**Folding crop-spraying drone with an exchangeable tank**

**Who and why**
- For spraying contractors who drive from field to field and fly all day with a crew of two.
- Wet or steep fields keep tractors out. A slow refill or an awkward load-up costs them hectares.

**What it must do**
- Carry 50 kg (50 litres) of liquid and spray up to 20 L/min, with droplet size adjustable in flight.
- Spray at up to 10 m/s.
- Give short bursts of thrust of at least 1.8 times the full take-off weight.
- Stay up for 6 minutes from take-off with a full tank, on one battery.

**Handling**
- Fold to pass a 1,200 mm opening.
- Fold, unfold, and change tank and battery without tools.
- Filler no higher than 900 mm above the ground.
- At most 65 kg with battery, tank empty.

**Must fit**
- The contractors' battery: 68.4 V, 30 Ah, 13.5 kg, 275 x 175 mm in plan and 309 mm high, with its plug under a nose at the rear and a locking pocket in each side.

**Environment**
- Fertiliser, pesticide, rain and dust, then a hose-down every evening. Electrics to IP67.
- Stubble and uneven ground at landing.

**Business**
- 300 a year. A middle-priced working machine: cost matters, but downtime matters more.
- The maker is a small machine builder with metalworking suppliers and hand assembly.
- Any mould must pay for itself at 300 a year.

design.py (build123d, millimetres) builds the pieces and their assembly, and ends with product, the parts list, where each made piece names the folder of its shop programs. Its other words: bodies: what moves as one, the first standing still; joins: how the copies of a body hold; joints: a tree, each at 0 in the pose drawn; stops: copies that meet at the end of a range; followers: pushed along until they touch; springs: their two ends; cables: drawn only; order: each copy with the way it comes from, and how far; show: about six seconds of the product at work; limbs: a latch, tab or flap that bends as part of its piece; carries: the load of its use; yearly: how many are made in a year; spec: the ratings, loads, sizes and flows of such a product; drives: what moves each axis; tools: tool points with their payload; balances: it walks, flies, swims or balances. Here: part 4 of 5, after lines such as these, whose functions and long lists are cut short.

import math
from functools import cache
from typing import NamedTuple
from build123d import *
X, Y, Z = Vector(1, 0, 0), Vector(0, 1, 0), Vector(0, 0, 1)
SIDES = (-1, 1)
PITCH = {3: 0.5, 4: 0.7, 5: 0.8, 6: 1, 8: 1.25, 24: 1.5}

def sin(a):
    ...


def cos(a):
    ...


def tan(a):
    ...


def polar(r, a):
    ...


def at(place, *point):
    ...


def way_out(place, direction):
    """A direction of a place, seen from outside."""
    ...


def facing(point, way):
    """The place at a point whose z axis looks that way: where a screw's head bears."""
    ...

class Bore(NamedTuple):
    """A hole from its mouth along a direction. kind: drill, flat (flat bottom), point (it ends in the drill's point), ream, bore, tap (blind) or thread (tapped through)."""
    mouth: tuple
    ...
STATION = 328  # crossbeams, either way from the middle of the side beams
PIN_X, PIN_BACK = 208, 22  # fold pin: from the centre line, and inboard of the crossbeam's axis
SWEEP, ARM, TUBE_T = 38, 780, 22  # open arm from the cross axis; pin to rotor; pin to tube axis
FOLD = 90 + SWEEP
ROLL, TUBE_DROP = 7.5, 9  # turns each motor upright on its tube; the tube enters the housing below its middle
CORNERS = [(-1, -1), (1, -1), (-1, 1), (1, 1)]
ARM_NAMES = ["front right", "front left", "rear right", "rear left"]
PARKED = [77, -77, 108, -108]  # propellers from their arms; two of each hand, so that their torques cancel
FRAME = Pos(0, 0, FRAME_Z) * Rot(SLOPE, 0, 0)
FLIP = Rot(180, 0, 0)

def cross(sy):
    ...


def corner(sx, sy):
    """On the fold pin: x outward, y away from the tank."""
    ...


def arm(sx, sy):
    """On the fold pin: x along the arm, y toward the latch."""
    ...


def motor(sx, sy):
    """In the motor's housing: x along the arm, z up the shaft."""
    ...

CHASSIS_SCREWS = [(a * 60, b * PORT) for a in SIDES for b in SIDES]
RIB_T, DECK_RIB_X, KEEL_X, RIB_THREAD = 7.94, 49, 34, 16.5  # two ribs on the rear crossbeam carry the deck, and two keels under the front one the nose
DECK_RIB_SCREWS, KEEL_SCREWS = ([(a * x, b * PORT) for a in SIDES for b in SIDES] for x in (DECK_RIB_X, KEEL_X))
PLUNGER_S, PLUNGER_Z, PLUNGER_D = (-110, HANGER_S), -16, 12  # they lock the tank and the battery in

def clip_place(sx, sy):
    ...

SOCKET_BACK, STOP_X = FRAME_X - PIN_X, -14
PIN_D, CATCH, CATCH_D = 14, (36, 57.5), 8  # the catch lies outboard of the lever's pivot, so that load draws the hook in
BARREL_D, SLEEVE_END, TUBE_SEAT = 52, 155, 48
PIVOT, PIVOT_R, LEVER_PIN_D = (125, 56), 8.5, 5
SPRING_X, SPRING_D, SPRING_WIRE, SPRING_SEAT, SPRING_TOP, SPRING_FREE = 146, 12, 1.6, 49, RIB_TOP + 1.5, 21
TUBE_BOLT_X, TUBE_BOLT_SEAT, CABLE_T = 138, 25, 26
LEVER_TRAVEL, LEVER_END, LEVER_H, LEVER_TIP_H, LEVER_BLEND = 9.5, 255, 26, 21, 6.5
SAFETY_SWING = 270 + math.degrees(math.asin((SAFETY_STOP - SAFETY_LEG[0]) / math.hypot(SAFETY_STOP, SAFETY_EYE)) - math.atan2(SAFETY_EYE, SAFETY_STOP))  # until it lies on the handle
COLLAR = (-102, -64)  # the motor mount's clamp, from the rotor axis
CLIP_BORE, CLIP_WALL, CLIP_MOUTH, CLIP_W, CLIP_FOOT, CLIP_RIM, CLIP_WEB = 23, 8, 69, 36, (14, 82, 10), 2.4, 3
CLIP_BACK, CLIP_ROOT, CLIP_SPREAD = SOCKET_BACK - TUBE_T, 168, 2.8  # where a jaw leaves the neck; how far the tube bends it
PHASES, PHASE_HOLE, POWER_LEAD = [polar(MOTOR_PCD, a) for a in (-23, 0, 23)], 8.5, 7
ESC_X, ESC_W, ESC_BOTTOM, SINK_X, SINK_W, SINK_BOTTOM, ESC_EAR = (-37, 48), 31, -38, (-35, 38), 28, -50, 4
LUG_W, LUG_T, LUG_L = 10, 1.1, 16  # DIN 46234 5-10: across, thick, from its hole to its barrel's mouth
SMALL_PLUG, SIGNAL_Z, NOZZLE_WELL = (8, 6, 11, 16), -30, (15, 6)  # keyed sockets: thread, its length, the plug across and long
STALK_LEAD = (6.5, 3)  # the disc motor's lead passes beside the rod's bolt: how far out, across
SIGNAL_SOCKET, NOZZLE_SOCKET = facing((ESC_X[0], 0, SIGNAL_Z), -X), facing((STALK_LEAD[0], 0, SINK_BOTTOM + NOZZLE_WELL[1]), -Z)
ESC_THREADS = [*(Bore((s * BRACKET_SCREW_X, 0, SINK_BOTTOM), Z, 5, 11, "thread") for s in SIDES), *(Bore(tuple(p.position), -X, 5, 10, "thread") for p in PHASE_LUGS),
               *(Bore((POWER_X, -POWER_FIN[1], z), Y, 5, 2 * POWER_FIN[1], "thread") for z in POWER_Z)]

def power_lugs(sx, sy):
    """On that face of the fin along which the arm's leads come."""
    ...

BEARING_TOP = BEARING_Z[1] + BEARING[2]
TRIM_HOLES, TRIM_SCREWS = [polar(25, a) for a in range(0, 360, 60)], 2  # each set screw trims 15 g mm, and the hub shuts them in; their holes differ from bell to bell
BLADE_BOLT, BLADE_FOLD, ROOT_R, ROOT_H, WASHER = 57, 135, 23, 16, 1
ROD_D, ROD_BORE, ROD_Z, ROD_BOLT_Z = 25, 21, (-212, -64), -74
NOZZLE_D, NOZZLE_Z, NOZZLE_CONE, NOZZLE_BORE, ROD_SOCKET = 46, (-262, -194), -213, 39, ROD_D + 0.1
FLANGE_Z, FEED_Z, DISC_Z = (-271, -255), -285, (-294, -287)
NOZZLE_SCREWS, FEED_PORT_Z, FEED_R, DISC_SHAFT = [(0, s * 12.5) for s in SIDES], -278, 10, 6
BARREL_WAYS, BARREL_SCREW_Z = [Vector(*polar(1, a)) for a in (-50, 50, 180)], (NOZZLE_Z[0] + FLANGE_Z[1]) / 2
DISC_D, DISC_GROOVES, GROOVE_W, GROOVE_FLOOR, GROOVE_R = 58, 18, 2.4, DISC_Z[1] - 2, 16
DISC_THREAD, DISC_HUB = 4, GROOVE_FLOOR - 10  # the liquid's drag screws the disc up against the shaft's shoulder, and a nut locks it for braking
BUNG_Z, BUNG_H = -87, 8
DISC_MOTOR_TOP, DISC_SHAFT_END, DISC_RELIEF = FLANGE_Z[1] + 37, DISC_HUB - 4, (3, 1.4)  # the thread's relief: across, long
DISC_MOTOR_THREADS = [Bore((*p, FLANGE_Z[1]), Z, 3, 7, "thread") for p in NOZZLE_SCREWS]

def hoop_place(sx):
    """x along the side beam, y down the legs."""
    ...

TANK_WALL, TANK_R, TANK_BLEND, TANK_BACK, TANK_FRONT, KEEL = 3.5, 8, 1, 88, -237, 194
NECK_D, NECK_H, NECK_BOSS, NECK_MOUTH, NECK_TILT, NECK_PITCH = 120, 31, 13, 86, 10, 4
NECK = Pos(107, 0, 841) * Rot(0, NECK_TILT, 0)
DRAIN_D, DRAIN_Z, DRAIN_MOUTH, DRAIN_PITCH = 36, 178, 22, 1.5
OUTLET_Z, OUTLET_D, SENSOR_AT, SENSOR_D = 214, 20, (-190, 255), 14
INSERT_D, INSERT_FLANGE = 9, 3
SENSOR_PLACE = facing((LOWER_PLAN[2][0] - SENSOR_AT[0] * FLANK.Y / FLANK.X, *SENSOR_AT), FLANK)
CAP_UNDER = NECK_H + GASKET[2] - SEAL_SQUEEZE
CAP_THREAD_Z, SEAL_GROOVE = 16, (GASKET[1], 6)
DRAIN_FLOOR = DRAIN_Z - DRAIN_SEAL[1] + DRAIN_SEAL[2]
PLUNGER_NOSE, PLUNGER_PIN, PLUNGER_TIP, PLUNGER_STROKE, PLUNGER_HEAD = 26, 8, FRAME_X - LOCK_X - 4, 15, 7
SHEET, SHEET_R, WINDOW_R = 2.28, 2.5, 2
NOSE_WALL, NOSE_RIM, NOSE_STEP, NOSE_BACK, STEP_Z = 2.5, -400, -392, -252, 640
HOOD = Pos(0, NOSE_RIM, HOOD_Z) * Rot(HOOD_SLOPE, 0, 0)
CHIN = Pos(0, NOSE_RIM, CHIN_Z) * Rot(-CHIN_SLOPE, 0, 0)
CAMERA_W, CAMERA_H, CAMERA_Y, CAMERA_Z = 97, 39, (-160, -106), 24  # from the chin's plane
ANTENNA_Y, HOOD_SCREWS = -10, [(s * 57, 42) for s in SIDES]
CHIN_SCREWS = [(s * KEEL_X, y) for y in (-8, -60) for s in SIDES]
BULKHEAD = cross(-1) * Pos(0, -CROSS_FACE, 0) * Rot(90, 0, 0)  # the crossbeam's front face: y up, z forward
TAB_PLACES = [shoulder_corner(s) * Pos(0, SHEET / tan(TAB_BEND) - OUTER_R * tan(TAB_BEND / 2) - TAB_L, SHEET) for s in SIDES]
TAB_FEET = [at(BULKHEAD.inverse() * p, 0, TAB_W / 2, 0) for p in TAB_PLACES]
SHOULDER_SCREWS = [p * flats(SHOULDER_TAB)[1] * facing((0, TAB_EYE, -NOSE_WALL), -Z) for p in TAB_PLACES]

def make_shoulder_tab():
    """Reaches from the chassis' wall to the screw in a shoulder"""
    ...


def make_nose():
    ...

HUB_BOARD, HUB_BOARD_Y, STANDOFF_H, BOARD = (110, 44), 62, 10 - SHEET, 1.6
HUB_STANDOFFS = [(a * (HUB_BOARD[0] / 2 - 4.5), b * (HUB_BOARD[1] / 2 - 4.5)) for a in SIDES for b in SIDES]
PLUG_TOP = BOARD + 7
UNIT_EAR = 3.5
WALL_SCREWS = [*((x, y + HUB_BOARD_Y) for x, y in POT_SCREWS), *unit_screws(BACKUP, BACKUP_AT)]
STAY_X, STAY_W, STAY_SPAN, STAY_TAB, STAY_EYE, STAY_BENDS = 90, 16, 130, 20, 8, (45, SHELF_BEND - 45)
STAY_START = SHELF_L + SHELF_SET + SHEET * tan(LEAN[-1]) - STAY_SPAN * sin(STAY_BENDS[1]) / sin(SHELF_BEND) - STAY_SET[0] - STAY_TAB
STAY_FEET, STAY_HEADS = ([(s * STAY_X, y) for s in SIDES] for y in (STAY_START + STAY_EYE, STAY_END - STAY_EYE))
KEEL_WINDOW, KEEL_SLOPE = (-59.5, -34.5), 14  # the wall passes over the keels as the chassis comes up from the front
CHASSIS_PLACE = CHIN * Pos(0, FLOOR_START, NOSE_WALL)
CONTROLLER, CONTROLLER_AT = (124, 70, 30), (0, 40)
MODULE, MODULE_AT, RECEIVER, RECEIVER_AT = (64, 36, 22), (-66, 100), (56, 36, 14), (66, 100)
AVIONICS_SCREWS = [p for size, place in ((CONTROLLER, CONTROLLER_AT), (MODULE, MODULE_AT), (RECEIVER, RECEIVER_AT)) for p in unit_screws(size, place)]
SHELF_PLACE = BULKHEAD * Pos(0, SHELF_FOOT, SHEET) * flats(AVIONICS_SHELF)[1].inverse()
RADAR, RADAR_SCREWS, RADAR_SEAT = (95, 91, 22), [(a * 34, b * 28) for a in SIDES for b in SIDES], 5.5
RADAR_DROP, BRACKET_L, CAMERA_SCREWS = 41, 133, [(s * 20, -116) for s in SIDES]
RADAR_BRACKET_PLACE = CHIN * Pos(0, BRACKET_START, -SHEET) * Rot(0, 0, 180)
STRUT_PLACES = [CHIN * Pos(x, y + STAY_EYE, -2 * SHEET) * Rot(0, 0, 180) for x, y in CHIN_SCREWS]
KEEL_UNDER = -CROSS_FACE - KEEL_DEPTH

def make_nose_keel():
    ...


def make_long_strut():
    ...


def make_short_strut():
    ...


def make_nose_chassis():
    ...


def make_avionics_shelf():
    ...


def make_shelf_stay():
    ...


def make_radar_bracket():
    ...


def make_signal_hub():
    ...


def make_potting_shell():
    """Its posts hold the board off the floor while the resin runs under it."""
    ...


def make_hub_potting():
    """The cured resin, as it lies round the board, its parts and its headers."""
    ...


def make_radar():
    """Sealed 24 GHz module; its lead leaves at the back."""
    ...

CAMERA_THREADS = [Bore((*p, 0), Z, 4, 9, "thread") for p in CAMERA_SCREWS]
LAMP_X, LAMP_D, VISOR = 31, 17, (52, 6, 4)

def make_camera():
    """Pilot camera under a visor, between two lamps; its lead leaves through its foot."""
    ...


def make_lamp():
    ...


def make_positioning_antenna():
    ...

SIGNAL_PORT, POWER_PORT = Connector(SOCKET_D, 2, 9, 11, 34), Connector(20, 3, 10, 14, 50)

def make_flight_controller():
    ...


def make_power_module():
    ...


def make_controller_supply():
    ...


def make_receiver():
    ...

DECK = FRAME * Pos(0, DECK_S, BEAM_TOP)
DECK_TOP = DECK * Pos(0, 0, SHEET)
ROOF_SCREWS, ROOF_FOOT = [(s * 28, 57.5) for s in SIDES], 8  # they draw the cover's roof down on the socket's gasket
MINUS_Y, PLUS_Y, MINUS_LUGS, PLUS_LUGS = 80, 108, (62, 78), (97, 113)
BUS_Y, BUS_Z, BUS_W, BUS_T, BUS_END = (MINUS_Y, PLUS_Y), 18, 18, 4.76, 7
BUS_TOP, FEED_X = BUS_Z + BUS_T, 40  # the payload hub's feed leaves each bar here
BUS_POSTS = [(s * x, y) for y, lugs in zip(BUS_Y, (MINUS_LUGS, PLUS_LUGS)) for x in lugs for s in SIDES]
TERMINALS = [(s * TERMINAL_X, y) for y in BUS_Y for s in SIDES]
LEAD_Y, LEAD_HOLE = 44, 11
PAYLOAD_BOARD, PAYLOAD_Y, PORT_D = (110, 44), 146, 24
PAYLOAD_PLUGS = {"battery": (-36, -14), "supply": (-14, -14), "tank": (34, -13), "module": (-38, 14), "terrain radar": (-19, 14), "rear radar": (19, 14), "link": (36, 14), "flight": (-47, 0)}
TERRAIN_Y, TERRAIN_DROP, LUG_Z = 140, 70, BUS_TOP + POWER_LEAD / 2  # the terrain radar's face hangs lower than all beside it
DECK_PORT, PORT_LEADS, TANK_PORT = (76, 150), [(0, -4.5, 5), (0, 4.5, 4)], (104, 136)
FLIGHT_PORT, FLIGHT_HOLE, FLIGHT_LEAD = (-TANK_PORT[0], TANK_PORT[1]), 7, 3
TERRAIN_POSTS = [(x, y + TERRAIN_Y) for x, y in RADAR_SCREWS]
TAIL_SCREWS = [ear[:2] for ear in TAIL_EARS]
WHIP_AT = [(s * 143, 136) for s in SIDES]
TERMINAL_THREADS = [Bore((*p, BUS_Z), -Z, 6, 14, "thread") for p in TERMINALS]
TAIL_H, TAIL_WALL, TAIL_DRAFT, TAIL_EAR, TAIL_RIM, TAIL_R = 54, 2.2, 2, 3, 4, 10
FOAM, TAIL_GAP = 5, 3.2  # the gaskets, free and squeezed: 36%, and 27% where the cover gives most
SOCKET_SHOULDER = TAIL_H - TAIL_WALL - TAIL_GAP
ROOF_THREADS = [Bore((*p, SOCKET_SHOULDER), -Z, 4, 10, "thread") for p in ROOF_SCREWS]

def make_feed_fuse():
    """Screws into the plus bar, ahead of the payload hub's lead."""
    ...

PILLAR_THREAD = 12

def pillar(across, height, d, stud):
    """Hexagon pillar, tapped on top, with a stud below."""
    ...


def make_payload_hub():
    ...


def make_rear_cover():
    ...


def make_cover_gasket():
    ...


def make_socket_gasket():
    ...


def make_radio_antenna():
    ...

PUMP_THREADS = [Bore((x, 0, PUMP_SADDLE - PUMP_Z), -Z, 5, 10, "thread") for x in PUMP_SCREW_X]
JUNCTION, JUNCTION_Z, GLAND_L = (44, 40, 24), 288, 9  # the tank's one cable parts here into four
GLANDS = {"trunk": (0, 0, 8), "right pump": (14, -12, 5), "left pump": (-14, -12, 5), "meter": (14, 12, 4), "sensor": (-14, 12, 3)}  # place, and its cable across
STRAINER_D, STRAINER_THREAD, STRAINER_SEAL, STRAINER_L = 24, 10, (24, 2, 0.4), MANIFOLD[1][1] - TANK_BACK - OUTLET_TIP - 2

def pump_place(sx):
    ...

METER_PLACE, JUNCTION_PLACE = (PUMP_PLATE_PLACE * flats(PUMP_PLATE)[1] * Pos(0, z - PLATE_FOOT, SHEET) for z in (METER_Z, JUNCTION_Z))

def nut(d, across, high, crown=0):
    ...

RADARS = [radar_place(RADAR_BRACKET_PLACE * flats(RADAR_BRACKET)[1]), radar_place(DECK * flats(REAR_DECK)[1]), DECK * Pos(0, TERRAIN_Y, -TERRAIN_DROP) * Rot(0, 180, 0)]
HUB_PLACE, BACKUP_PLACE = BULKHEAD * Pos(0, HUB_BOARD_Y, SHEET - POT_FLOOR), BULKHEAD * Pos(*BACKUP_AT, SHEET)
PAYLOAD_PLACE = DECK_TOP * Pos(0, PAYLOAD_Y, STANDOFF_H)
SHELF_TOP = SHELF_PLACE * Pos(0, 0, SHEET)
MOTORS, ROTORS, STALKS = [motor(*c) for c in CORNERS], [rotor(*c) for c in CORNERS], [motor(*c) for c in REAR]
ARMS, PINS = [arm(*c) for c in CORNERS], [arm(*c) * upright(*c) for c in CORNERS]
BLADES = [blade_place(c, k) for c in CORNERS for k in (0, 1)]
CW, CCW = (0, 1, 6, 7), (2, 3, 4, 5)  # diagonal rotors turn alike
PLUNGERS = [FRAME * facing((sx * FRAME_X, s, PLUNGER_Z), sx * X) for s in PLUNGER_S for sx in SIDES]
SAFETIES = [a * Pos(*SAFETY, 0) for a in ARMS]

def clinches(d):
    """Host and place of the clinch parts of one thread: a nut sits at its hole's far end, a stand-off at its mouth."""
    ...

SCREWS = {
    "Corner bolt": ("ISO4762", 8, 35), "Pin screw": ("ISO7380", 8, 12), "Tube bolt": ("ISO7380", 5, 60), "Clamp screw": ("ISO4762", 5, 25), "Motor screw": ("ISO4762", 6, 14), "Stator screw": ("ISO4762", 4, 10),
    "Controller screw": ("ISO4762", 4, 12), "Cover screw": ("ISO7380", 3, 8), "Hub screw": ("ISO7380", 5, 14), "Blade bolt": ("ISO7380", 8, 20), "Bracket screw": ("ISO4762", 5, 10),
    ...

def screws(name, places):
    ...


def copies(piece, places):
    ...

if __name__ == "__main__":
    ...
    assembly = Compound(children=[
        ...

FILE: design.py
        DECK_TOP * Pos(-FEED_X, PLUS_Y, BUS_TOP) * make_feed_fuse(),  # Feed fuse
        *screws("Feed screw", [DECK_TOP * Pos(-FEED_X, MINUS_Y, BUS_TOP)]),  # Feed screw
        *screws("Terminal screw", [DECK_TOP * Pos(*p, BUS_TOP) for p in TERMINALS]),  # Terminal screw
        *screws("Lug screw", [DECK_TOP * Pos(*p, BUS_TOP) for p in BUS_POSTS]),  # Lug screw
        HUB_PLACE * make_potting_shell(),  # Potting shell
        HUB_PLACE * make_signal_hub(),  # Signal hub
        HUB_PLACE * make_hub_potting(),  # Hub potting
        BACKUP_PLACE * make_controller_supply(),  # Controller supply
        *screws("Wall screw", [*(BULKHEAD * Pos(*p, SHEET + UNIT_EAR) for p in WALL_SCREWS), *(BULKHEAD * Pos(p + Z * SHEET) for p in TAB_FEET)]),  # Wall screw
        PAYLOAD_PLACE * make_payload_hub(),  # Payload hub
        *screws("Board screw", [PAYLOAD_PLACE * Pos(*p, BOARD) for p in HUB_STANDOFFS]),  # Board screw
        DECK_TOP * Pos(0, 0, (TAIL_GAP - FOAM) / 2) * make_cover_gasket(),  # Cover gasket
        DECK_TOP * Pos(0, 0, SOCKET_SHOULDER + (TAIL_GAP - FOAM) / 2) * make_socket_gasket(),  # Socket gasket
        DECK_TOP * make_rear_cover(),  # Rear cover
        *screws("Rear cover screw", [DECK_TOP * Pos(*p, z) for places, z in ((TAIL_SCREWS, TAIL_GAP + TAIL_EAR), (ROOF_SCREWS, TAIL_H)) for p in places]),  # Rear cover screw
        *copies(make_radio_antenna(), [DECK_TOP * Pos(*p, 0) for p in WHIP_AT]),  # Radio antenna
        *copies(nut(6, 10, 3.2), [DECK * facing((*p, 0), -Z) for p in WHIP_AT]),  # Whip nut
        *copies(pillar(7, TERRAIN_DROP, 4, 6), [DECK * facing((*p, 0), -Z) for p in TERRAIN_POSTS]),  # Radar pillar
        *copies(make_radar(), RADARS),  # Radar
        *screws("Radar screw", [r * Pos(*p, RADAR_SEAT) for r, places in ((RADARS[1], RADAR_SCREWS), (RADARS[2], RADAR_SCREWS), (RADARS[0], RADAR_SCREWS[::2])) for p in places]),  # Radar screw
        *screws("Strut screw", [RADARS[0] * Pos(*p, RADAR_SEAT) for p in RADAR_SCREWS[1::2]]),  # Strut screw
        *copies(make_nose_keel(), [CHIN * Pos(s * KEEL_X, 0, 0) for s in SIDES]),  # Nose keel
        *screws("Keel bolt", [cross(-1) * facing((*p, KEEL_UNDER), -Z) for p in KEEL_SCREWS]),  # Keel bolt
        CHASSIS_PLACE * make_nose_chassis(),  # Nose chassis
        SHELF_PLACE * make_avionics_shelf(),  # Avionics shelf
        *screws("Chassis screw", [BULKHEAD * Pos(*p, 2 * SHEET) for p in CHASSIS_SCREWS]),  # Chassis screw
        *copies(make_shelf_stay(), [SHELF_TOP * Pos(s * STAY_X, STAY_START, 0) for s in SIDES]),  # Shelf stay
        *screws("Stay screw", [*(SHELF_TOP * Pos(*p, SHEET) for p in STAY_FEET), *(BULKHEAD * Pos(*p, 2 * SHEET) for p in STAY_HEADS)]),  # Stay screw
        SHELF_TOP * Pos(*CONTROLLER_AT, 0) * make_flight_controller(),  # Flight controller
        SHELF_TOP * Pos(*MODULE_AT, 0) * make_power_module(),  # Power module
        SHELF_TOP * Pos(*RECEIVER_AT, 0) * make_receiver(),  # Receiver
        *screws("Avionics screw", [SHELF_TOP * Pos(*p, UNIT_EAR) for p in AVIONICS_SCREWS]),  # Avionics screw
        *copies(make_shoulder_tab(), TAB_PLACES),  # Shoulder tab
        Location() * make_nose(),  # Nose
        *screws("Shoulder screw", SHOULDER_SCREWS),  # Shoulder screw
        *screws("Hood screw", [HOOD * Pos(*p, 0) for p in HOOD_SCREWS]),  # Hood screw
        HOOD * Pos(0, ANTENNA_Y, 0) * make_positioning_antenna(),  # Positioning antenna
        HOOD * facing((0, ANTENNA_Y, -NOSE_WALL), -Z) * nut(12, 18, 6),  # Antenna nut
        RADAR_BRACKET_PLACE * make_radar_bracket(),  # Radar bracket
        *copies(make_long_strut(), STRUT_PLACES[:2]),  # Long strut
        *copies(make_short_strut(), STRUT_PLACES[2:]),  # Short strut
        *screws("Chin screw", [CHIN * facing((*p, -2 * SHEET), -Z) for p in CHIN_SCREWS]),  # Chin screw
        CHIN * make_camera(),  # Camera
        *copies(make_lamp(), [CHIN * facing((s * LAMP_X, CAMERA_Y[0], CAMERA_Z), -Y) for s in SIDES]),  # Lamp
        *screws("Camera screw", [CHIN * facing((*p, -SHEET), -Z) for p in CAMERA_SCREWS]),  # Camera screw
    ])

# ---------------------------------------------------------------- product
AL, AL_SHEET, STAINLESS = "aluminium 6061-T6", "aluminium 5052-H32", "stainless steel 303"
DARK, BLACK, CARBON = "#3c3e40 anodised aluminium", "#2c2d2f plastic", "#343638 plastic"
FLAKE = "#2c2d2f zinc flake steel"  # ISO 10683 with a black top coat: the machine is wetted with fertiliser and washed after work
SOAKED = ("Guide screw", "Seat bolt")  # their heads lie in pockets that hold spilt liquid


def made(material, finish, *names):
    return {n: {"folder": n.lower().replace(" ", "_"), "material": material, "finish": finish} for n in names}


def bought(name, grams, finish=BLACK, material="ABS", threads=()):
    return {"bought": name, "grams": grams, "finish": finish, "material": material, **({"threads": list(threads)} if threads else {})}


def thread(male, d, pitch, start, end):
    return {"male": male, "d": d, "pitch": pitch, "from": [0, 0, start], "to": [0, 0, end]}


def tapped(holes):
    return [{"male": False, "d": h.d, "pitch": PITCH[h.d], "from": list(h.mouth), "to": list(Vector(h.mouth) + h.along * h.depth)} for h in holes]


def socket_thread(place):
    return {"male": True, "d": SMALL_PLUG[0], "pitch": 1, "from": list(place.position), "to": list(at(place, 0, 0, SMALL_PLUG[1]))}


ROTOR_MOTOR = "frameless outrunner motor kit 104 x 32, 45 rpm/V, 68 V, 4000 W continuous, 10 kW for 10 s"
DISC_MOTOR = "brushless motor 36 x 37, 68 V 300 W, 14000 rpm, IP67, 6 mm shaft with an M4 end"
PUMP = "brushless pump motor 68 V 120 W, 12000 rpm, with impeller head, 12 L/min, 3 bar"
PLUNGER = "indexing plunger M12 x 1.5 with spring and rest position, 8 mm pin, 15 mm stroke"
SIGNAL_RATING, POWER_RATING = "M12, 8-pole 30 V 2 A", "M20, 9-pole 250 V 5 A"  # camera and radar take 12 V; the tank's pumps take the battery's 68 V
PIECES = {
    **made("aluminium 6063-T6", DARK, "Front crossbeam", "Rear crossbeam", "Stalk bracket"),
    **made(AL, DARK, "Right side beam", "Left side beam", "Arm socket", "Arm sleeve", "Latch lever", "Motor mount", "Clamp cap", "Motor base", "Rotor bell", "Leg socket", "Leg tie", "Stalk rod", "Nozzle barrel",
           "Deck rib", "Nose keel"),
    **made("aluminium 7075-T6", DARK, "Propeller hub", "Blade strap"),
    **made(AL, "aluminium", "Inner spacer", "Outer spacer", "Nozzle flange"),
    **made(AL, "#3c3e40 paint", "Landing hoop"),
    **made(AL_SHEET, DARK, "Nose chassis", "Avionics shelf", "Shelf stay", "Radar bracket", "Rear deck", "Battery hanger", "Pump plate", "Long strut", "Short strut", "Shoulder tab"),
    **made(STAINLESS, "stainless steel", "Motor shaft"), **made("stainless steel 420", "stainless steel", "Fold pin"),
    **made("stainless steel 304", "stainless steel", "Latch spring"),
    **made("phosphor bronze", "bronze", "Fold bush", "Catch roller"),
    **made("copper", "tin", "Bus bar", "Minus bar"),
    **made("acetal (POM)", BLACK, "Arm clip"),  # each jaw gives 1.6 at 220 N, strained 0.8%: the tube comes out at about 150 N
    **made("PA6-GF30", BLACK, "Safety catch"), **made("foam", "black rubber", "Cover gasket", "Socket gasket"),  # closed-cell EPDM
    **made("PA6-GF30", CARBON, "Blade CW", "Blade CCW", "Blade core CW", "Blade core CCW"),
    **made("PC-ABS", "#45484b plastic", "Mount cover"), **made("PC-ABS V0", BLACK, "Rear cover"), **made("PC-ABS", "#9a9ea3 paint", "Nose"),
    **made("HDPE", "#f2f3f5 plastic", "Tank", "Tank seat"), **made("PP", BLACK, "Tank cap"), **made("PA12", BLACK, "Potting shell"),
    **made("acetal (POM)", BLACK, "Drain cap", "Tank guide", "Suction manifold", "Feed collar", "Spray disc"),
    **made("FR4", "green", "Signal hub", "Payload hub"),
    **{name: {"bought": f"{standard} M{d}x{length}", "finish": "stainless steel" if name in SOAKED else FLAKE} for name, (standard, d, length) in SCREWS.items()},
    **{name: {"bought": f"ISO4026 {size}", "finish": FLAKE} for name, size in (("Stop screw", "M8x16"), ("Trim screw", "M5x6"))},
    "Disc nut": {"bought": f"ISO4035 M{DISC_THREAD}", "finish": "stainless steel"},
    **{name: {"bought": size} for name, size in {
        "M6 clinch nut": "CLINCH M6", "M5 clinch nut": "CLINCH M5", "M4 clinch nut": "CLINCH M4", "Board standoff": "STANDOFF M3x10", "Leg nut": "ISO7040 M5", "Tube nut": "ISO7040 M5",
        "Rod nut": "ISO7040 M6", "Shaft nut": "ISO10511 M16x1.5", "Whip nut": "ISO4035 M6", "Antenna nut": "ISO4035 M12x1", "Panel nut": "ISO4035 M12x1",
        "Plunger nut": "ISO4035 M12x1.5",
        "Bearing outer ring": "BEARING 6003", "Bearing inner ring": "BEARING 6003", "Strainer seal": "ORING 24x2", "Drain seal": "ORING 29x2.5", "Suction seal": "ORING 16x2"}.items()},
    # m6 stainless parallel pins, plain from end to end: each grips in its reamed ears, and what turns on it runs on a ground face
    **{name: {"bought": f"ISO2338 {size}", "finish": "stainless steel"} for name, size in (("Catch pin", "8x70"), ("Lever pin", "5x45"), ("Safety pin", "4x35"))},
    # the grooves that grip in the holes are left off these pins
    **{name: bought(f"grooved pin ISO 8740 {size}, stainless", grams, "stainless steel", STAINLESS) for name, size, grams in (("Mount dowel", "4 x 20", 2), ("Stalk pin", "3 x 8", 0.4))},
    "Pin washer": bought("large washer ISO 7093 8.4 x 24 x 2, stainless", 6, "stainless steel", "stainless steel 304"),
    "Shear sleeve": bought("slotted spring pin ISO 13337 12 x 14, stainless", 3.5, "stainless steel", "stainless steel 304"),
    "Blade bush": bought("wrapped bronze bush ISO 3547 18 x 20 x 15", 7.5, "bronze", "phosphor bronze"),
    "Blade spring": bought("wave spring 19 x 32 x 0.35, free height 1.5, 120 N at 0.9", 1.4, "stainless steel", "stainless steel 301"),
    "Safety washer": bought("wave spring 4.3 x 9 x 0.15, free height 1.2, 20 N at 0.5", 0.1, "stainless steel", "stainless steel 301"),
    "Blade washer": bought("thrust washer 18.2 x 32 x 1, acetal", 0.8, material="acetal (POM)"), "Root washer": bought("thrust washer 21.2 x 32 x 1.5, acetal", 1, material="acetal (POM)"),
    "Trim washer": bought("shim washer 8.4 x 16 x 0.5, stainless", 0.6, "stainless steel", "stainless steel 304"),
    "Cable lug": bought("ring lug DIN 46234 5-10, tinned, under adhesive heat-shrink", 2.3, "tin", "copper"),
    **{name: bought(f"sealed {kind}, IP67", grams, material="PA6-GF30 V0", threads=[thread(False, SMALL_PLUG[0], 1, 0, SMALL_PLUG[1] + 0.5)])
       for name, kind, grams in (("Signal plug", "cable plug M8, 4-pole 30 V 4 A", 2), ("Nozzle plug", "cable plug M8, 3-pole 100 V 5 A", 2), ("Blanking cap", "blanking cap M8", 0.6))},
    "Hub potting": bought("clear two-part polyurethane potting resin", 55, "clear", "rubber"),
    "Terminal seal": bought("peelable polyurethane electrical sealant, coat over a lug", 0.25, "black rubber", "rubber"),
    "Fin seal": bought("peelable polyurethane electrical sealant, dab over a thread", 0.03, "black rubber", "rubber"),
    "Junction box": bought("sealed junction box 250 V with five cable glands, IP68", 40, material="PA6-GF30 V0"),
    "Plunger": bought(PLUNGER, 18, "stainless steel", STAINLESS, [thread(True, PLUNGER_D, 1.5, 0, -PLUNGER_NOSE)]), "Plunger pin": bought(PLUNGER, 28, material=STAINLESS),
    "Rod bung": bought("tapered cable bung 21 mm for a 3 mm lead", 5, "black rubber", "rubber EPDM"),
    "Cap seal": bought("closed-cell EPDM foam gasket 120 x 112 x 4", 1, "black rubber", "foam"),
    "Filler basket": bought("filler basket 80 x 90, 40 mesh", 30, "#f2f3f5 plastic", "PP"),
    "Line strainer": bought("screw-in line strainer M24 x 1.5, 50 mesh", 12, material="PP", threads=[thread(True, STRAINER_D, PITCH[STRAINER_D], 0, -STRAINER_THREAD)]),
    **{name: bought(f"sealed panel socket {rating}, IP68", grams, material="PA6-GF30 V0", threads=[thread(True, c.d, 1, 0, -c.tail), thread(True, c.d, 1, c.flange, c.flange + c.thread)])
       for name, rating, c, grams in (("Panel socket", SIGNAL_RATING, SIGNAL_PORT, 8), ("Tank socket", POWER_RATING, POWER_PORT, 14))},
    **{name: bought(f"sealed cable plug {rating}, IP68", grams, material="PA6-GF30 V0", threads=[thread(False, c.d, 1, c.flange, c.flange + c.thread + 1)])
       for name, rating, c, grams in (("Lead plug", SIGNAL_RATING, SIGNAL_PORT, 10), ("Tank plug", POWER_RATING, POWER_PORT, 22))},
    "Tank socket nut": bought("nylon lock nut M20 x 1", 2, material="PA6", threads=[thread(False, POWER_PORT.d, 1, 0, 6)]),
    "Feed fuse": bought("stud fuse M5, 10 A 125 V DC, breaks 10 kA", 10, material="PA6-GF30 V0", threads=[thread(True, 5, PITCH[5], 0, -6)]),
    "Radar pillar": bought("hexagon pillar M4 x 70, aluminium", 8, "aluminium", "aluminium", [thread(True, 4, PITCH[4], 0, -6), thread(False, 4, PITCH[4], TERRAIN_DROP, TERRAIN_DROP - PILLAR_THREAD)]),
    "Phase bush": bought("flanged cable bush 8.5 x 7.2 x 12", 0.3, "black rubber", "silicone"),
    "Arm tube": bought("carbon fibre tube 45 x 41, roll-wrapped, 100 GPa along its length, cut and drilled", 280, CARBON, "carbon fibre"),
    "Stator": bought(ROTOR_MOTOR, 1000, "copper", "steel"), "Magnet ring": bought(ROTOR_MOTOR, 330, "steel", "steel"),
    "Speed controller": bought("potted speed controller 81 V 200 A with heat sink, M5 terminals and nozzle motor output", 420, DARK, "aluminium",
                               [*tapped(ESC_THREADS), *(socket_thread(p) for p in (SIGNAL_SOCKET, NOZZLE_SOCKET))]),
    "Disc motor": bought(DISC_MOTOR, 155, "steel", "steel", [*tapped(DISC_MOTOR_THREADS), socket_thread(Pos(0, 0, DISC_MOTOR_TOP))]),
    "Disc shaft": bought(DISC_MOTOR, 12, "stainless steel", "stainless steel", [thread(True, DISC_THREAD, PITCH[DISC_THREAD], DISC_SHAFT_END, GROOVE_FLOOR - DISC_RELIEF[1])]),
    "Shaft seal": bought("lip seal 6 x 12 x 4", 1, "black rubber", "rubber FKM"),
    "Nozzle elbow": bought("push-in elbow M8 for 10 mm hose, with check valve", 10, material="PP", threads=tapped([Bore((NOZZLE_D / 2, 0, FEED_PORT_Z), -X, 8, 6)])),
    "Pump": bought(PUMP, 580, "#45484b plastic", "PP", tapped(PUMP_THREADS)), "Impeller": bought(PUMP, 15, material="PP"),
    "Flow meter": bought("two-channel ultrasonic flow meter 12 V 1 W", 130, material="PP"),
    "Level sensor": bought("liquid level sensor 12 V 0.2 W, push-in", 15, "#f2f3f5 plastic", "HDPE"),
    "Tank outlet": bought("weld-in tank outlet 20 mm", 15, "#f2f3f5 plastic", "HDPE"),
    "Filler neck": bought("weld-in tank neck M120 x 4", 70, "#f2f3f5 plastic", "HDPE", [thread(True, NECK_D, NECK_PITCH, NECK_H, NECK_BOSS)]),
    "Drain neck": bought("weld-in drain neck M36 x 1.5", 12, "#f2f3f5 plastic", "HDPE", [thread(True, DRAIN_D, DRAIN_PITCH, DRAIN_Z, KEEL)]),
    "Tank insert": bought("weld-in blind insert M5", 4, "#c9cbcd plastic", "HDPE", [thread(False, 5, PITCH[5], INSERT_FLANGE, -7)]),
    **{name: bought(f"{kind} for a {hole} mm hole", 2, "black rubber", "rubber EPDM")
       for name, kind, hole in (("Deck grommet", "split two-lead sealing grommet", PORT_D), ("Lead grommet", "sealing grommet", LEAD_HOLE), ("Small grommet", "sealing grommet", FLIGHT_HOLE),
                                ("Sensor grommet", "grommet", SENSOR_D))},
    "Vent valve": bought("two-way umbrella and duckbill valve 22 mm", 1, "black rubber", "rubber EPDM"),
    "Battery": bought("lithium battery pack 18S 68.4 V 30 Ah 25 C with protection, thermistor, fuse, switch and a monitor on CAN", 13500, "#3a3c3f plastic"),
    "Battery socket": bought("sealed battery socket 80 V, 350 A continuous, 700 A for 10 s, with floating contacts, three signal pins and M6 terminals", 320, material="PA6-GF30 V0", threads=tapped(TERMINAL_THREADS + ROOF_THREADS)),
    "Bus insulator": bought("stand-off insulator M5 x 18", 9, "#9c2a20 plastic", "bakelite", [thread(True, 5, PITCH[5], 0, -5), thread(False, 5, PITCH[5], BUS_Z, BUS_Z - PILLAR_THREAD)]),
    "Radar": bought("24 GHz radar module 12 V 3 W, IP67", 130, "#38393b plastic"),
    "Camera": bought("pilot camera 12 V 3 W with two lamp seats, IP67", 140, threads=tapped(CAMERA_THREADS)),
    "Lamp": bought("LED lamp module 12 V 3 W", 4, "#f4f2d8 plastic", "PC"),
    "Positioning antenna": bought("helical RTK antenna 5 V 0.2 W, M12 stud", 70, "#38393b plastic", threads=[thread(True, 12, 1, 0, -12)]),
    "Radio antenna": bought("2.4 GHz whip antenna, M6 stud", 15, threads=[thread(True, 6, PITCH[6], 0, -8)]),
    "Flight controller": bought("flight controller 12 V 6 W with two supply inputs, damped inertial sensors and compass, IP67", 290, "#6d7073 paint", "aluminium"),
    "Power module": bought("step-down converter 81 V to 12 V 5 A, potted", 95, DARK, "aluminium"),
    "Controller supply": bought("step-down converter 81 V to 12 V 1 A, potted", 18, DARK, "aluminium"),
    "Receiver": bought("radio receiver 12 V 3 W, IP67", 45),
}
PIECES["Nozzle elbow"]["threads"][0]["male"] = True
for piece, listed in {
    "Tank cap": [thread(False, NECK_D, NECK_PITCH, CAP_THREAD_Z, CAP_UNDER - SEAL_GROOVE[1])], "Drain cap": [thread(False, DRAIN_D, DRAIN_PITCH, DRAIN_Z + 12, DRAIN_FLOOR)],
    "Spray disc": [thread(False, DISC_THREAD, PITCH[DISC_THREAD], DISC_HUB, GROOVE_FLOOR)],
}.items():
    PIECES[piece]["threads"] = listed


def named(name, k=0, count=1):
    """The copies of a piece that belong to the k-th arm or side."""
    return [f"{name}-{k * count + n + 1}" for n in range(count)]


def kit(k, **counts):
    return [c for name, count in counts.items() for c in named(name.replace("_", " "), k, count)]


def blade_name(n, piece="Blade"):
    return f"{piece} CW-{CW.index(n) + 1}" if n in CW else f"{piece} CCW-{CCW.index(n) + 1}"


def way(place, direction):
    return list(way_out(place, direction))


def hinge(name, on, moves, place, **more):
    return {"name": name, "type": "hinge", "on": on, "moves": moves, "at": list(place.position), "axis": way(place, Z), **more}


def put(names, place=Location(), direction=Z, travel=40):
    return {"put": [names] if isinstance(names, str) else names, "from": way(place, direction), "travel": travel}


def group(name, first, *steps):
    return {"group": name, "steps": [{"put": [first] if isinstance(first, str) else first}, *steps]}

CLINCH_PARTS = [(f"{name}-{k + 1}", host, place) for d, name in ((3, "Board standoff"), (4, "M4 clinch nut"), (5, "M5 clinch nut"), (6, "M6 clinch nut")) for k, (host, place) in enumerate(clinches(d))]


def clinched(piece, n=1):
    """The steps that press a piece's clinch parts in, those of one face together."""
    faces = {}
    for copy, host, place in CLINCH_PARTS:
        if host == f"{piece}-{n}":
            faces.setdefault(tuple(round(v, 4) for v in way(place, -Z if "standoff" in copy else Z)), []).append(copy)
    return [put(names, direction=face, travel=15) for face, names in faces.items()]


SPLAYED = 22  # folded blades point this far out from their arm, clear of the tank and legs


def stowed(k):
    """Rotor and blade angles that lay an arm's blades back along it."""
    sx, sy = CORNERS[k]
    name, turn = ARM_NAMES[k], -sx * sy * SPLAYED + 90 - PARKED[k]
    return {f"{name} rotor": turn, f"{name} blade 1": 90, f"{name} blade 2": -90}


def unlatched(k):
    return {f"{ARM_NAMES[k]} safety": SAFETY_SWING, f"{ARM_NAMES[k]} latch": LEVER_TRAVEL}


FRONT_FOLDED = {**stowed(0), **stowed(1), **unlatched(0), **unlatched(1), **{f"{n} fold": FOLD for n in ARM_NAMES[:2]}}
bodies = {"frame": ["Front crossbeam-1"], "cap": ["Tank cap-1", "Vent valve-1", "Cap seal-1"]}
joints, stops, springs, drives, joins, limbs, followers, arm_steps, propeller_steps = ([] for _ in range(9))
for k, (name, (sx, sy)) in enumerate(zip(ARM_NAMES, CORNERS)):
    a, m, up, n = ARMS[k], MOTORS[k], PINS[k], k + 1
    bodies[f"{name} arm"] = kit(k, Arm_sleeve=1, Fold_bush=2, Lever_pin=1, Latch_spring=1, Arm_tube=1, Tube_bolt=1, Tube_nut=1, Motor_mount=1, Mount_dowel=1, Clamp_cap=1, Clamp_screw=4, Speed_controller=1,
                                Controller_screw=4, Cable_lug=5, Controller_terminal_screw=5, Terminal_seal=5, Fin_seal=2, Signal_plug=1, Mount_cover=1, Cover_screw=2, Motor_base=1, Motor_screw=4, Stator=1, Stator_screw=3, Phase_bush=3,
                                Bearing_outer_ring=2, Outer_spacer=1) + named("Blanking cap", k) * (sy < 0)
    bodies[f"{name} latch"], bodies[f"{name} safety"], bodies[f"{name} roller"] = kit(k, Latch_lever=1, Safety_pin=1, Safety_washer=1), named("Safety catch", k), named("Catch roller", k)
    bodies[f"{name} rotor"] = kit(k, Rotor_bell=1, Magnet_ring=1, Motor_shaft=1, Shaft_nut=1, Bearing_inner_ring=2, Inner_spacer=1, Propeller_hub=1, Hub_screw=4, Root_washer=2, Blade_washer=2, Blade_spring=2,
                                  Blade_strap=1, Blade_bolt=2, Trim_screw=TRIM_SCREWS, Trim_washer=1)
    joints += [hinge(f"{name} fold", "frame", f"{name} arm", a * FLIP, range=[0, FOLD], holds_by=[f"Latch lever-{n}", f"Catch roller-{n}"],
                     after={**(FRONT_FOLDED if sy > 0 else {}), **stowed(k), **unlatched(k)}),
               hinge(f"{name} latch", f"{name} arm", f"{name} latch", a * Pos(*PIVOT, 0) * FLIP, range=[0, LEVER_TRAVEL], after={f"{name} safety": SAFETY_SWING}),
               hinge(f"{name} safety", f"{name} latch", f"{name} safety", SAFETIES[k], range=[0, SAFETY_SWING], holds_by=[f"Safety washer-{n}", f"Safety catch-{n}"]),
               hinge(f"{name} roller", "frame", f"{name} roller", a * Pos(*CATCH, 0)),
               hinge(f"{name} rotor", f"{name} arm", f"{name} rotor", m * Pos(0, 0, BEARING_TOP))]
    stops += [{"joint": f"{name} fold", "at": 0, "between": [f"Arm sleeve-{n}", f"Stop screw-{n}"]}, {"joint": f"{name} fold", "at": FOLD, "between": [f"Arm tube-{n}", f"Arm clip-{n}"]},
              {"joint": f"{name} latch", "at": 0, "between": [f"Latch lever-{n}", f"Arm sleeve-{n}"]}, {"joint": f"{name} latch", "at": LEVER_TRAVEL, "between": [f"Latch lever-{n}", f"Arm tube-{n}"]},
              *({"joint": f"{name} safety", "at": end, "between": [f"Safety catch-{n}", f"Latch lever-{n}"]} for end in (0, SAFETY_SWING))]
    for s in SIDES:
        jaw, clip, root = f"{name} clip jaw {(s + 3) // 2}", clip_place(sx, sy), polar(CLIP_BORE + CLIP_WALL / 2, s * CLIP_ROOT)
        limbs.append({"name": jaw, "of": f"Arm clip-{n}", "box": [[-CLIP_BORE - CLIP_WALL, min(root[1], s * 35), -CLIP_W], [CLIP_BORE, max(root[1], s * 35), CLIP_W]],
                      "at": list(at(clip, *root, 0)), "axis": way(clip, s * Z), "range": [0, CLIP_SPREAD]})
        followers.append({"joint": jaw, "between": [jaw, f"Arm tube-{n}"], "toward": -1})
    for b in (0, 1):
        joint = f"{name} blade {b + 1}"
        blade, core, bush = bodies[joint] = [blade_name(2 * k + b), blade_name(2 * k + b, "Blade core"), f"Blade bush-{2 * k + b + 1}"]
        joints.append(hinge(joint, f"{name} rotor", joint, BLADES[2 * k + b], range=[-BLADE_FOLD, BLADE_FOLD], holds_by=[f"Blade washer-{2 * k + b + 1}", blade]))
        stops += [{"joint": joint, "at": s * BLADE_FOLD, "between": [blade, f"Propeller hub-{n}"]} for s in SIDES]
        joins += [[blade, core, "overmould"], [bush, blade, "press"], [bush, core, "press"]]
        propeller_steps.append(group(joint, core, put(blade, m), put(bush, m)))
    springs.append({"copy": f"Latch spring-{n}", "from": [f"{name} arm", list(at(a, SPRING_X, SPRING_SEAT, 0))], "to": [f"{name} latch", list(at(a, SPRING_X, SPRING_TOP, 0))]})
    # 0.21 N m an ampere: 85 A steady, 170 A for seconds; hover at 104 kg asks 15.3 N m at 1,760 rpm, and 57 kgf asks 33.5 N m at 2,620 rpm
    drives.append({"joint": f"{name} rotor", "by": [f"Stator-{n}", f"Magnet ring-{n}"], "rated": 18, "peak": 36, "speed": 18480})
    joins += [[f"Catch pin-{n}", f"Arm socket-{n}", "press"], [f"Lever pin-{n}", f"Arm sleeve-{n}", "press"], [f"Arm tube-{n}", f"Arm sleeve-{n}", "glue"], [f"Mount dowel-{n}", f"Motor mount-{n}", "press"],
              [f"Arm tube-{n}", f"Clamp cap-{n}", "clamp"], [f"Magnet ring-{n}", f"Rotor bell-{n}", "glue"], *([c, f"Arm sleeve-{n}", "press"] for c in named("Fold bush", k, 2)),
              *([c, f"Motor base-{n}", "press"] for c in kit(k, Bearing_outer_ring=2, Phase_bush=3)), [f"Safety pin-{n}", f"Latch lever-{n}", "press"],
              *([c, f"Speed controller-{n}", "glue"] for c in kit(k, Terminal_seal=5, Fin_seal=2)),
              *([c, host, "press"] for c in named("Shear sleeve", k, 2) for host in (f"Arm socket-{n}", f"{'Rear' if sy > 0 else 'Front'} crossbeam-1"))]
    lugs, lug_screws, supply_side = named("Cable lug", k, 5), named("Controller terminal screw", k, 5), -sx * sy * Y
    joins += [[coat, c, "glue"] for coat, *coated in zip(named("Terminal seal", k, 5), lugs, lug_screws) for c in coated]
    lower, upper = ([f"Bearing outer ring-{2 * k + b}", f"Bearing inner ring-{2 * k + b}"] for b in (1, 2))
    arm_steps += [
        group(f"{name} bell", f"Rotor bell-{n}", put(f"Magnet ring-{n}", m, -Z), put(f"Motor shaft-{n}", m, Z, 65), put(named("Trim screw", k, TRIM_SCREWS), m)),
        group(f"{name} motor", f"Motor base-{n}", put(upper, m, -Z, 45), put(f"Outer spacer-{n}", m, -Z), put(f"Inner spacer-{n}", m, -Z), put(lower, m, -Z), put(f"Stator-{n}", m, Z, 45),
              put(named("Stator screw", k, 3), m), put(named("Phase bush", k, 3), m, -Z), put(f"@{name} bell", m, Z, 60), put(f"Shaft nut-{n}", m, -Z)),
        group(f"{name} arm", f"Arm sleeve-{n}", put(f"Fold bush-{2 * k + 1}", up), put(f"Fold bush-{2 * k + 2}", up, -Z), put(f"Arm tube-{n}", a, X, 115), put(f"Tube bolt-{n}", up, Z, 65), put(f"Tube nut-{n}", up, -Z),
              put(f"Motor mount-{n}", m), put(f"Mount dowel-{n}", m), put(f"Clamp cap-{n}", m, -Z),
              put(named("Clamp screw", k, 4), m, -Z, 55), put(f"@{name} motor", m), put(named("Motor screw", k, 4), m, -Z), put(f"Speed controller-{n}", m, -Z), put(named("Controller screw", k, 4), m, -Z, 65),
              put(lugs[:3], m, X, 45), put(lug_screws[:3], m, X, 50), put(lugs[3:], m, supply_side, 50), put(lug_screws[3:], m, supply_side, 55),
              {"put": kit(k, Terminal_seal=5, Fin_seal=2), "in_place": "poured"},
              {"put": [f"Signal plug-{n}"], "path": [way(m, -X * (SMALL_PLUG[1] + 1)), way(m, -Z * 40)]}, put(f"Blanking cap-{n}" if sy < 0 else f"Nozzle plug-{2 * k - 3}", m, -Z),
              put(f"Mount cover-{n}", m, -Z, 70), put(f"Cover screw-{2 * k + 1}", m, -Y), put(f"Cover screw-{2 * k + 2}", m, Y)),
        put(f"Catch roller-{n}", a, Y), put(f"Catch pin-{n}", up, Z, 80), put(f"@{name} arm", a, Vector(cos(SWEEP), -sin(SWEEP), 0), 90), put(f"Fold pin-{n}", up, Z, 90), put(f"Pin washer-{n}", up, -Z, 15), put(f"Pin screw-{n}", up, -Z, 20),
        group(f"{name} latch", f"Latch lever-{n}", put(f"Safety catch-{n}", a, X), put(f"Safety washer-{n}", a, X), put(f"Safety pin-{n}", a, -Z, 45)),
        put(f"Latch spring-{n}", a, Y), put(f"@{name} latch", a, Y), put(f"Lever pin-{n}", up, Z, 55)]
    propeller_steps += [put(f"Propeller hub-{n}", m), put(named("Hub screw", k, 4), m), put(named("Root washer", k, 2), m), *(put(f"@{name} blade {b}", m) for b in (1, 2)), put(named("Blade washer", k, 2), m),
                        put(named("Blade spring", k, 2), m), put(f"Blade strap-{n}", m), put(f"Trim washer-{n}", m), put(named("Blade bolt", k, 2), m)]

for k, (name, m, s) in enumerate(zip(ARM_NAMES[2:], STALKS, SIDES)):
    n, side = k + 1, name.split()[1]
    bodies[f"{name} arm"] += kit(k, Stalk_bracket=1, Bracket_screw=2, Stalk_rod=1, Rod_bung=1, Rod_bolt=1, Rod_nut=1, Nozzle_barrel=1, Nozzle_flange=1, Shaft_seal=1, Feed_collar=1, Nozzle_screw=2, Nozzle_elbow=1, Disc_motor=1,
                                 Stalk_pin=1, Barrel_screw=3, Nozzle_plug=2)
    bodies[f"{side} disc"], bodies[f"{side} impeller"] = kit(k, Disc_shaft=1, Spray_disc=1, Disc_nut=1), named("Impeller", k)
    joints += [hinge(f"{side} disc", f"{name} arm", f"{side} disc", m * Pos(0, 0, FLANGE_Z[1])), hinge(f"{side} pump", "frame", f"{side} impeller", pump_place(s) * facing((60, 0, 0), X))]
    drives += [{"joint": f"{side} disc", "by": [f"Disc motor-{n}", f"Disc shaft-{n}"], "rated": 0.2, "peak": 0.4, "speed": 84000},
               {"joint": f"{side} pump", "by": [f"Pump-{n}", f"Impeller-{n}"], "rated": 0.09, "peak": 0.2, "speed": 72000}]
    joins += [[f"Shaft seal-{n}", f"Nozzle flange-{n}", "press"], [f"Rod bung-{n}", f"Stalk rod-{n}", "press"], [f"Nozzle barrel-{n}", f"Stalk rod-{n}", "glue"], [f"Stalk pin-{n}", f"Nozzle barrel-{n}", "press"]]
    arm_steps += [
        group(f"{side} atomiser", f"Nozzle flange-{n}", put(f"Shaft seal-{n}", m, -Z), put([f"Disc motor-{n}", f"Disc shaft-{n}"], m, Z, 50), put(f"Feed collar-{n}", m, -Z), put(named("Nozzle screw", k, 2), m, -Z),
              put(f"Nozzle elbow-{n}", m, X), put(f"Spray disc-{n}", m, -Z), put(f"Disc nut-{n}", m, -Z), put(f"Nozzle plug-{2 * n}", m)),
        group(f"{side} rod", f"Stalk rod-{n}", put(f"Rod bung-{n}", m), put(f"Nozzle barrel-{n}", m, -Z), put(f"Stalk pin-{n}", m, -X)),
        put(f"Stalk bracket-{n}", m, -Z), put(named("Bracket screw", k, 2), m, -Z, 55), put(f"@{side} rod", m, -Z, 45), put(f"Rod bolt-{n}", m, -s * Y, 45), put(f"Rod nut-{n}", m, s * Y),
        put(f"@{side} atomiser", m, -Z, 70), *(put(c, m, w) for c, w in zip(named("Barrel screw", k, 3), BARREL_WAYS))]

joints.append({"name": "cap", "type": "screw", "on": "frame", "moves": "cap", "at": list(NECK.position), "axis": way(NECK, Z), "pitch": NECK_PITCH, "range": [0, 360 * (CAP_UNDER - SEAL_GROOVE[1] - CAP_THREAD_Z) / NECK_PITCH], "comes_out": True})
joins += [*([c, "Tank-1", "weld"] for c in [*named("Tank insert", 0, 6), "Tank outlet-1", "Filler neck-1", "Drain neck-1"]), ["Level sensor-1", "Sensor grommet-1", "press"],
          ["Cap seal-1", "Tank cap-1", "press"], ["Tank-1", "Left side beam-1", "rests"], ["Tank-1", "Right side beam-1", "rests"], *(["Tank-1", c, "rests"] for c in named("Tank seat", 0, 2)),
          ["Hub potting-1", "Potting shell-1", "glue"], ["Signal hub-1", "Hub potting-1", "glue"],
          *([c, "Camera-1", "glue"] for c in named("Lamp", 0, 2)), *([c, host, "press"] for c, host, _ in CLINCH_PARTS)]
joins += [*(["Battery-1", c, "rests"] for c in named("Battery hanger", 0, 2)), ["Filler basket-1", "Filler neck-1", "rests"]]
for k, place in enumerate(PLUNGERS):
    lock = f"{('right', 'left')[k % 2]} {('tank', 'battery')[k // 2]} lock"
    bodies[lock] = named("Plunger pin", k)
    joints.append({**hinge(lock, "frame", lock, place, range=[0, PLUNGER_STROKE], holds_by=kit(k, Plunger=1, Plunger_pin=1)), "type": "slide"})


def past_plungers(step, *plungers):
    return {**step, "aside": {f"Plunger pin-{k + 1}": way(PLUNGERS[k], Z * PLUNGER_STROKE) for k in plungers}}


order = []
for k, (side, sx) in enumerate(zip(("Right", "Left"), SIDES)):
    front, rear = k + 1, k + 3
    order.append(group(f"{side} side", f"{side} side beam-1", *clinched(f"{side} side beam"), put([f"Leg socket-{front}", f"Leg socket-{rear}"], FRAME, -Z),
                       put(named("Leg screw", k, 2) + named("Leg screw", k + 2, 2), FRAME, -Z), *(put(kit(p, Plunger=1, Plunger_pin=1), FRAME, sx * X, 55) for p in (k, k + 2)),
                       put([f"Plunger nut-{front}", f"Plunger nut-{rear}"], FRAME, -sx * X, 50)))
order += [{"put": ["@Right side"]}, put(["Front crossbeam-1", "Rear crossbeam-1"], direction=X), put("@Left side", direction=X)]
for k, c in enumerate(CORNERS):
    order += [put(named("Shear sleeve", k, 2), corner(*c), X), put(f"Arm socket-{k + 1}", corner(*c), X), put(kit(k, Corner_bolt=4, Stop_screw=1), corner(*c), X, 115),
              put(f"Arm clip-{k + 1}", corner(*c), X), put(named("Clip screw", k, 2), corner(*c), X)]
for k, sx in enumerate(SIDES):
    order += [put(f"Landing hoop-{k + 1}", hoop_place(sx), Y, 65)]
    for n, sy in ((k + 1, -1), (k + 3, 1)):
        order += [put(f"Leg bolt-{n}", FRAME, sy * Y, 45), put(f"Leg nut-{n}", FRAME, -sy * Y, 15)]
order += [
    put(named("Nose keel", 0, 2), cross(-1), -Z), put(named("Keel bolt", 0, 4), cross(-1), -Z, 55), put(named("Deck rib", 0, 2), cross(1), Z, 70), put(named("Rib bolt", 0, 4), cross(1), Y),
    put(named("Leg tie", 0, 2), FRAME, -Z), put(named("Tie screw", 0, 4), FRAME, -Z), put(named("Tank seat", 0, 2), FRAME), put(named("Tank guide", 0, 4), FRAME), put(named("Guide screw", 0, 4) + named("Seat bolt", 0, 2), FRAME, Z, 60),
    past_plungers(put(named("Battery hanger", 0, 2), FRAME, Z, 185), 2, 3), put(named("Hanger screw", 0, 4), FRAME),
    group("deck", "Rear deck-1", *clinched("Rear deck"), put([*named("Deck grommet", 0, 2), *named("Lead grommet", 0, 8), "Small grommet-1"], FRAME), put("Tank socket-1", FRAME, -Z), put("Tank socket nut-1", FRAME)),
    put("@deck", FRAME, Z, 90), put(named("Deck screw", 0, 4) + named("Rib screw", 0, 6), FRAME), put("Battery socket-1", FRAME), put(named("Socket screw", 0, 2), FRAME, Z, 70), put(named("Bus insulator", 0, 8), FRAME),
    put(["Bus bar-1", "Minus bar-1"], FRAME), put(named("Terminal screw", 0, 4), FRAME), put("Payload hub-1", FRAME), put(named("Board screw", 0, 4), FRAME),
    put(named("Radio antenna", 0, 2), FRAME), put(named("Whip nut", 0, 2), FRAME, -Z),
    put(named("Radar pillar", 0, 4), FRAME, -Z), put("Radar-3", RADARS[2]), put(named("Radar screw", 1, 4), RADARS[2]), put("Radar-2", RADARS[1]), put(named("Radar screw", 0, 4), RADARS[1]),
    *arm_steps, put([*named("Lug screw", 0, 8), "Feed screw-1", "Feed fuse-1"], FRAME),
    group("chassis", "Nose chassis-1", *clinched("Nose chassis"), put(named("Panel socket", 0, 2), CHIN, -Z), put(named("Panel nut", 0, 2), CHIN, Z, 15)), put("@chassis", CHIN * Rot(KEEL_SLOPE, 0, 0), -Y, 130),
    group("shelf", "Avionics shelf-1", *clinched("Avionics shelf")), put("@shelf", BULKHEAD, Z, 130), put(named("Chassis screw", 0, 4), BULKHEAD),
    group("hub", "Potting shell-1", put("Signal hub-1", BULKHEAD), {"put": ["Hub potting-1"], "in_place": "poured"}),
    *(group(f"tab {n}", f"Shoulder tab-{n}", *clinched("Shoulder tab", n)) for n in (1, 2)), put("Controller supply-1", BULKHEAD, Z - 0.3 * Y), put(["@hub", "@tab 1", "@tab 2"], BULKHEAD), put(named("Wall screw", 0, 6), BULKHEAD),
    put(["Flight controller-1", "Power module-1", "Receiver-1"], SHELF_TOP), put(named("Avionics screw", 0, 6), SHELF_TOP),
    put(named("Shelf stay", 0, 2), SHELF_TOP, Z - Y), put(named("Stay screw", 0, 2), SHELF_TOP), put(named("Stay screw", 1, 2), BULKHEAD),
    put(["Cover gasket-1", "Socket gasket-1"], FRAME, Z, 65), put("Rear cover-1", FRAME, Z, 120), put(named("Rear cover screw", 0, len(TAIL_SCREWS + ROOF_SCREWS)), FRAME, Z, 60),
    group("nose", "Nose-1", put("Positioning antenna-1", HOOD), put("Antenna nut-1", HOOD, -Z)), put("@nose", direction=-Y, travel=250), put(named("Hood screw", 0, 2), HOOD),
    *(put(c, place) for c, place in zip(named("Shoulder screw", 0, 2), SHOULDER_SCREWS)),
    group("camera", "Camera-1", put(named("Lamp", 0, 2), CHIN, -Y)),
    group("front sensors", "Radar bracket-1", *clinched("Radar bracket"), put("@camera", CHIN), put(named("Camera screw", 0, 2), CHIN, -Z), put("Radar-1", RADARS[0]), put(named("Radar screw", 4, 2), RADARS[0])),
    put("@front sensors", CHIN, -Z, 60), put(named("Short strut", 0, 2), CHIN, -Z, 90), put(named("Chin screw", 1, 2), CHIN, -Z),
    *(group(f"strut {n}", f"Long strut-{n}", *clinched("Long strut", n)) for n in (1, 2)), put(["@strut 1", "@strut 2"], CHIN, -Z, 90), put(named("Chin screw", 0, 2), CHIN, -Z),
    put(named("Strut screw", 0, 2), RADARS[0]), put(named("Lead plug", 0, 2), CHIN, -Z),
    *(group(f"pump {n}", [f"Pump-{n}", f"Impeller-{n}"], put(f"Suction seal-{n}", direction=-s * X, travel=15)) for n, s in zip((1, 2), SIDES)), group("plate", "Pump plate-1", *clinched("Pump plate")),
    group("pumps", "Suction manifold-1", put("@pump 1", direction=-X), put("@pump 2", direction=X), put("@plate"), put(named("Pump screw", 0, 4)),
          put(["Flow meter-1", "Junction box-1"], direction=Y), put(named("Meter screw", 0, 4), direction=Y), put("Strainer seal-1", direction=Y), put("Line strainer-1", direction=Y, travel=55)),
    group("tank", "Tank-1", put([*named("Tank insert", 0, 4), "Tank outlet-1"], direction=Y, travel=55), put(named("Tank insert", 2, 2), direction=-Y), put("Suction seal-3", direction=Y, travel=15),
          put("Sensor grommet-1", SENSOR_PLACE), put("Level sensor-1", SENSOR_PLACE, Z, 50),
          put("Filler neck-1", NECK), put("Drain neck-1", direction=-Z), put("Drain seal-1", direction=-Z), put("Drain cap-1", direction=-Z), put("@pumps", direction=Y), put(named("Plate screw", 0, 4), direction=Y)),
    past_plungers(put("@tank", travel=620), 0, 1), put("Tank plug-1", FRAME, -Z), put("Filler basket-1", NECK, Z, 110),
    group("cap", "Tank cap-1", put("Vent valve-1", NECK, -Z), put("Cap seal-1", NECK, -Z)), put("@cap", NECK),
    *propeller_steps, past_plungers(put("Battery-1", FRAME, Z, 260), 2, 3)]


def cable(d, *runs, finish="black rubber"):
    """A cable round corner points, given in runs of (body, place, points); each corner is eased to 3.6 diameters. A point of six numbers brings its own heading."""
    corners = [(body, at(place, *p[:3])) for body, place, *points in runs for p in points]
    headings = [p[3:] and Vector(way(place, p[3:])) for _, place, *points in runs for p in points]
    ways = [b - a for (_, a), (_, b) in zip(corners, corners[1:])]
    halves = [0, *(a.get_angle(b) / 2 for a, b in zip(ways, ways[1:])), 0]
    room = [0.98 * w.length / max(tan(a) + tan(b), 1e-6) for w, a, b in zip(ways, halves, halves[1:])]
    through = [(*corners[0], ways[0])]
    for k, (body, corner_point) in enumerate(corners[1:-1]):
        if headings[k + 1] != ():
            through.append((body, corner_point, headings[k + 1]))
            continue
        a, b, half, r = ways[k].normalized(), ways[k + 1].normalized(), halves[k + 1], min(3.6 * d, *room[k:k + 2])
        crown = [(body, corner_point + (b - a).normalized() * (r / cos(half) - r), a + b)] * (half > 22)
        through += [(body, corner_point - a * r * tan(half), a), *crown, (body, corner_point + b * r * tan(half), b)] if half > 4 else [(body, corner_point, a + b)]
    through.append((*corners[-1], ways[-1]))
    return {"d": d, "finish": finish, "through": [[body, list(p), list(w.normalized())] for body, p, w in through]}


def fixed(place, *points):
    return "frame", place, *points


def plugged(place, plugs, name, rise):
    """Out of a board's plug."""
    return fixed(place, (*plugs[name], PLUG_TOP), (*plugs[name], rise))


# Three loose turns in the tube pay out the 60 mm that folding draws, and a shock cord takes it back; its tie can come 75 mm toward the tube bolt
TIE_AT, SLACK_R, SLACK_PITCH = TUBE_BOLT_X + 78, 14.5, 130
SLACK_START = TIE_AT + 22


def along_arm(sx, sy, t, z):
    """Through the fold in a lane (toward the latch, up), past the tube bolt, round the slack turns and out of the tube."""
    body, hand, lane, start = f"{ARM_NAMES[CORNERS.index((sx, sy))]} arm", sx * sy, t + math.copysign(4, t), math.degrees(math.atan2(z, t))
    beside_bolt = TUBE_T + lane
    slack = [(SLACK_START + SLACK_PITCH * a / 360, TUBE_T + SLACK_R * cos(start + a), hand * SLACK_R * sin(start + a), SLACK_PITCH / (2 * math.pi * SLACK_R), -sin(start + a), hand * cos(start + a))
             for a in range(45, 1080, 90)]
    return [fixed(corner(sx, sy), (STOP_X - t * tan(SWEEP / 2), PIN_BACK + t, hand * z)),
            (body, arm(sx, sy), (TUBE_SEAT + 6, CABLE_T + t, hand * z), (TUBE_BOLT_X - 15, beside_bolt, hand * z), (TIE_AT - 20, beside_bolt, hand * z), *slack),
            (body, motor(sx, sy), (COLLAR[0] - 18, hand * lane, z - TUBE_DROP, 1, 0, 0))]


def to_lug(sx, sy, z):
    """A power lead, from its lane to its lug on the speed controller."""
    *runs, last = along_arm(sx, sy, -5, z)
    x, y, level = at(power_lugs(sx, sy)[z > 0], LUG_L, 0, POWER_LEAD / 2 + 0.2)
    return [*runs, (*last, (x - 32, y, z - TUBE_DROP), (x - 4, y, level), (x, y, level))]


def to_signal_plug(sx, sy, t):
    *runs, last = along_arm(sx, sy, t, 0)
    x, y = ESC_X[0] - SMALL_PLUG[3], last[-1][1]
    return [*runs, (*last, (x - 39, 0.9 * y, SIGNAL_Z + 13), (x - 3.5, 0, SIGNAL_Z), (x, 0, SIGNAL_Z))]


def stalk_lead():
    """From plug to plug. Two loose turns under the bung give 58 mm, which lets the atomiser come out of its barrel with its plug."""
    r, pitch, top, end = ROD_BORE / 2 - 3, 30, BUNG_Z - 19, DISC_MOTOR_TOP + SMALL_PLUG[3]
    turns = [(*polar(r, a), top - pitch * (a - 75) / 360, -sin(a), cos(a), -pitch / (2 * math.pi * r)) for a in range(75, 796, 60)]
    return [(STALK_LEAD[0], 0, NOZZLE_SOCKET.position.Z - SMALL_PLUG[3]), (STALK_LEAD[0], 0, BUNG_Z, 0, 0, -1), *turns, (0, 0, end + 1, 0, 0, -1), (0, 0, end)]


def under_deck(name, sx, bore, depth, rise=32):
    """From the payload hub down through a bore of a grommet in the deck."""
    x, y = sx * DECK_PORT[0], DECK_PORT[1] + PORT_LEADS[bore][1]
    return [plugged(PAYLOAD_PLACE, PAYLOAD_PLUGS, name, rise), fixed(DECK_TOP, (x, y, STANDOFF_H + rise), (x, y, -depth))]


def from_plug(place, connector, reach):
    return fixed(place, (0, 0, connector.plug), (0, 0, reach))


def from_gland(name, reach):
    return fixed(JUNCTION_PLACE, *((*GLANDS[name][:2], JUNCTION[2] + GLAND_L + z) for z in (0, reach)))


def from_bus(sx, x, bar):
    """From a lug, down through its grommet."""
    return fixed(DECK_TOP, (sx * x, bar - 4, LUG_Z), (sx * x, LEAD_Y, LUG_Z), (sx * x, LEAD_Y, -10))


def to_nose(sx, lane, slot, mouth):
    """Forward in a side beam's lane (x, z), and through the front crossbeam's end slot (x, z) and front slot (x, z)."""
    return [fixed(FRAME, (sx * lane[0], STATION - 52, lane[1]), (sx * lane[0], 110 - STATION, lane[1])), fixed(cross(-1), (sx * slot[0], 50, slot[1]), (sx * slot[0], 10, slot[1]), (sx * mouth[0], 10, mouth[1]))]


FRONT, BACK, WORLD, RED = cross(-1), cross(1), Location(), "#b3261e rubber"
# Rails: battery 68.4 V, 210 A in hover, 680 A for seconds -> socket -> two 86 mm2 bus bars -> a 10 mm2 silicone pair to each speed controller (50 A in hover, 170 A for seconds);
#   plus bar -> 10 A fuse -> payload hub -> each pump 1.8 A behind a 3.15 A fuse, the power module 1 A behind a 2 A fuse, and the controller supply 0.2 A behind a 1 A fuse;
#   controller supply 12 V, 1 A -> flight controller and receiver, on a lead of their own: no accessory shares this rail;
#   power module 12 V, 5 A -> signal hub -> camera and lamps, radars, flow meter and level sensor behind their fuses, and through a diode the flight controller's second input.
# Drivers: each rotor motor by its speed controller on three 10 mm2 phase wires; each disc motor by the rear controller's nozzle output;
#   each pump by its own driver, over the CAN pair in its lead; the lamps by the signal hub's transistor.
# Inputs: the battery's monitor (charge, current, cells, temperature), radars, flow meter and level sensor on CAN; camera, receiver and positioning antenna at the flight controller.
# Stop: the battery's switch opens the main rail, and the controllers stop when their throttle signal ends.
# Power and phase leads end in DIN 46234 ring lugs, one under each screw, other leads in sealed plugs, hoses in push-in fittings; one cable runs from the tank's plug to its junction box.
#   The runs wear braided sleeve where they pass a beam or a fold, and are tied there. The bus bars' lugs, board plugs, sleeves and ties count as part of the cables
cables = []
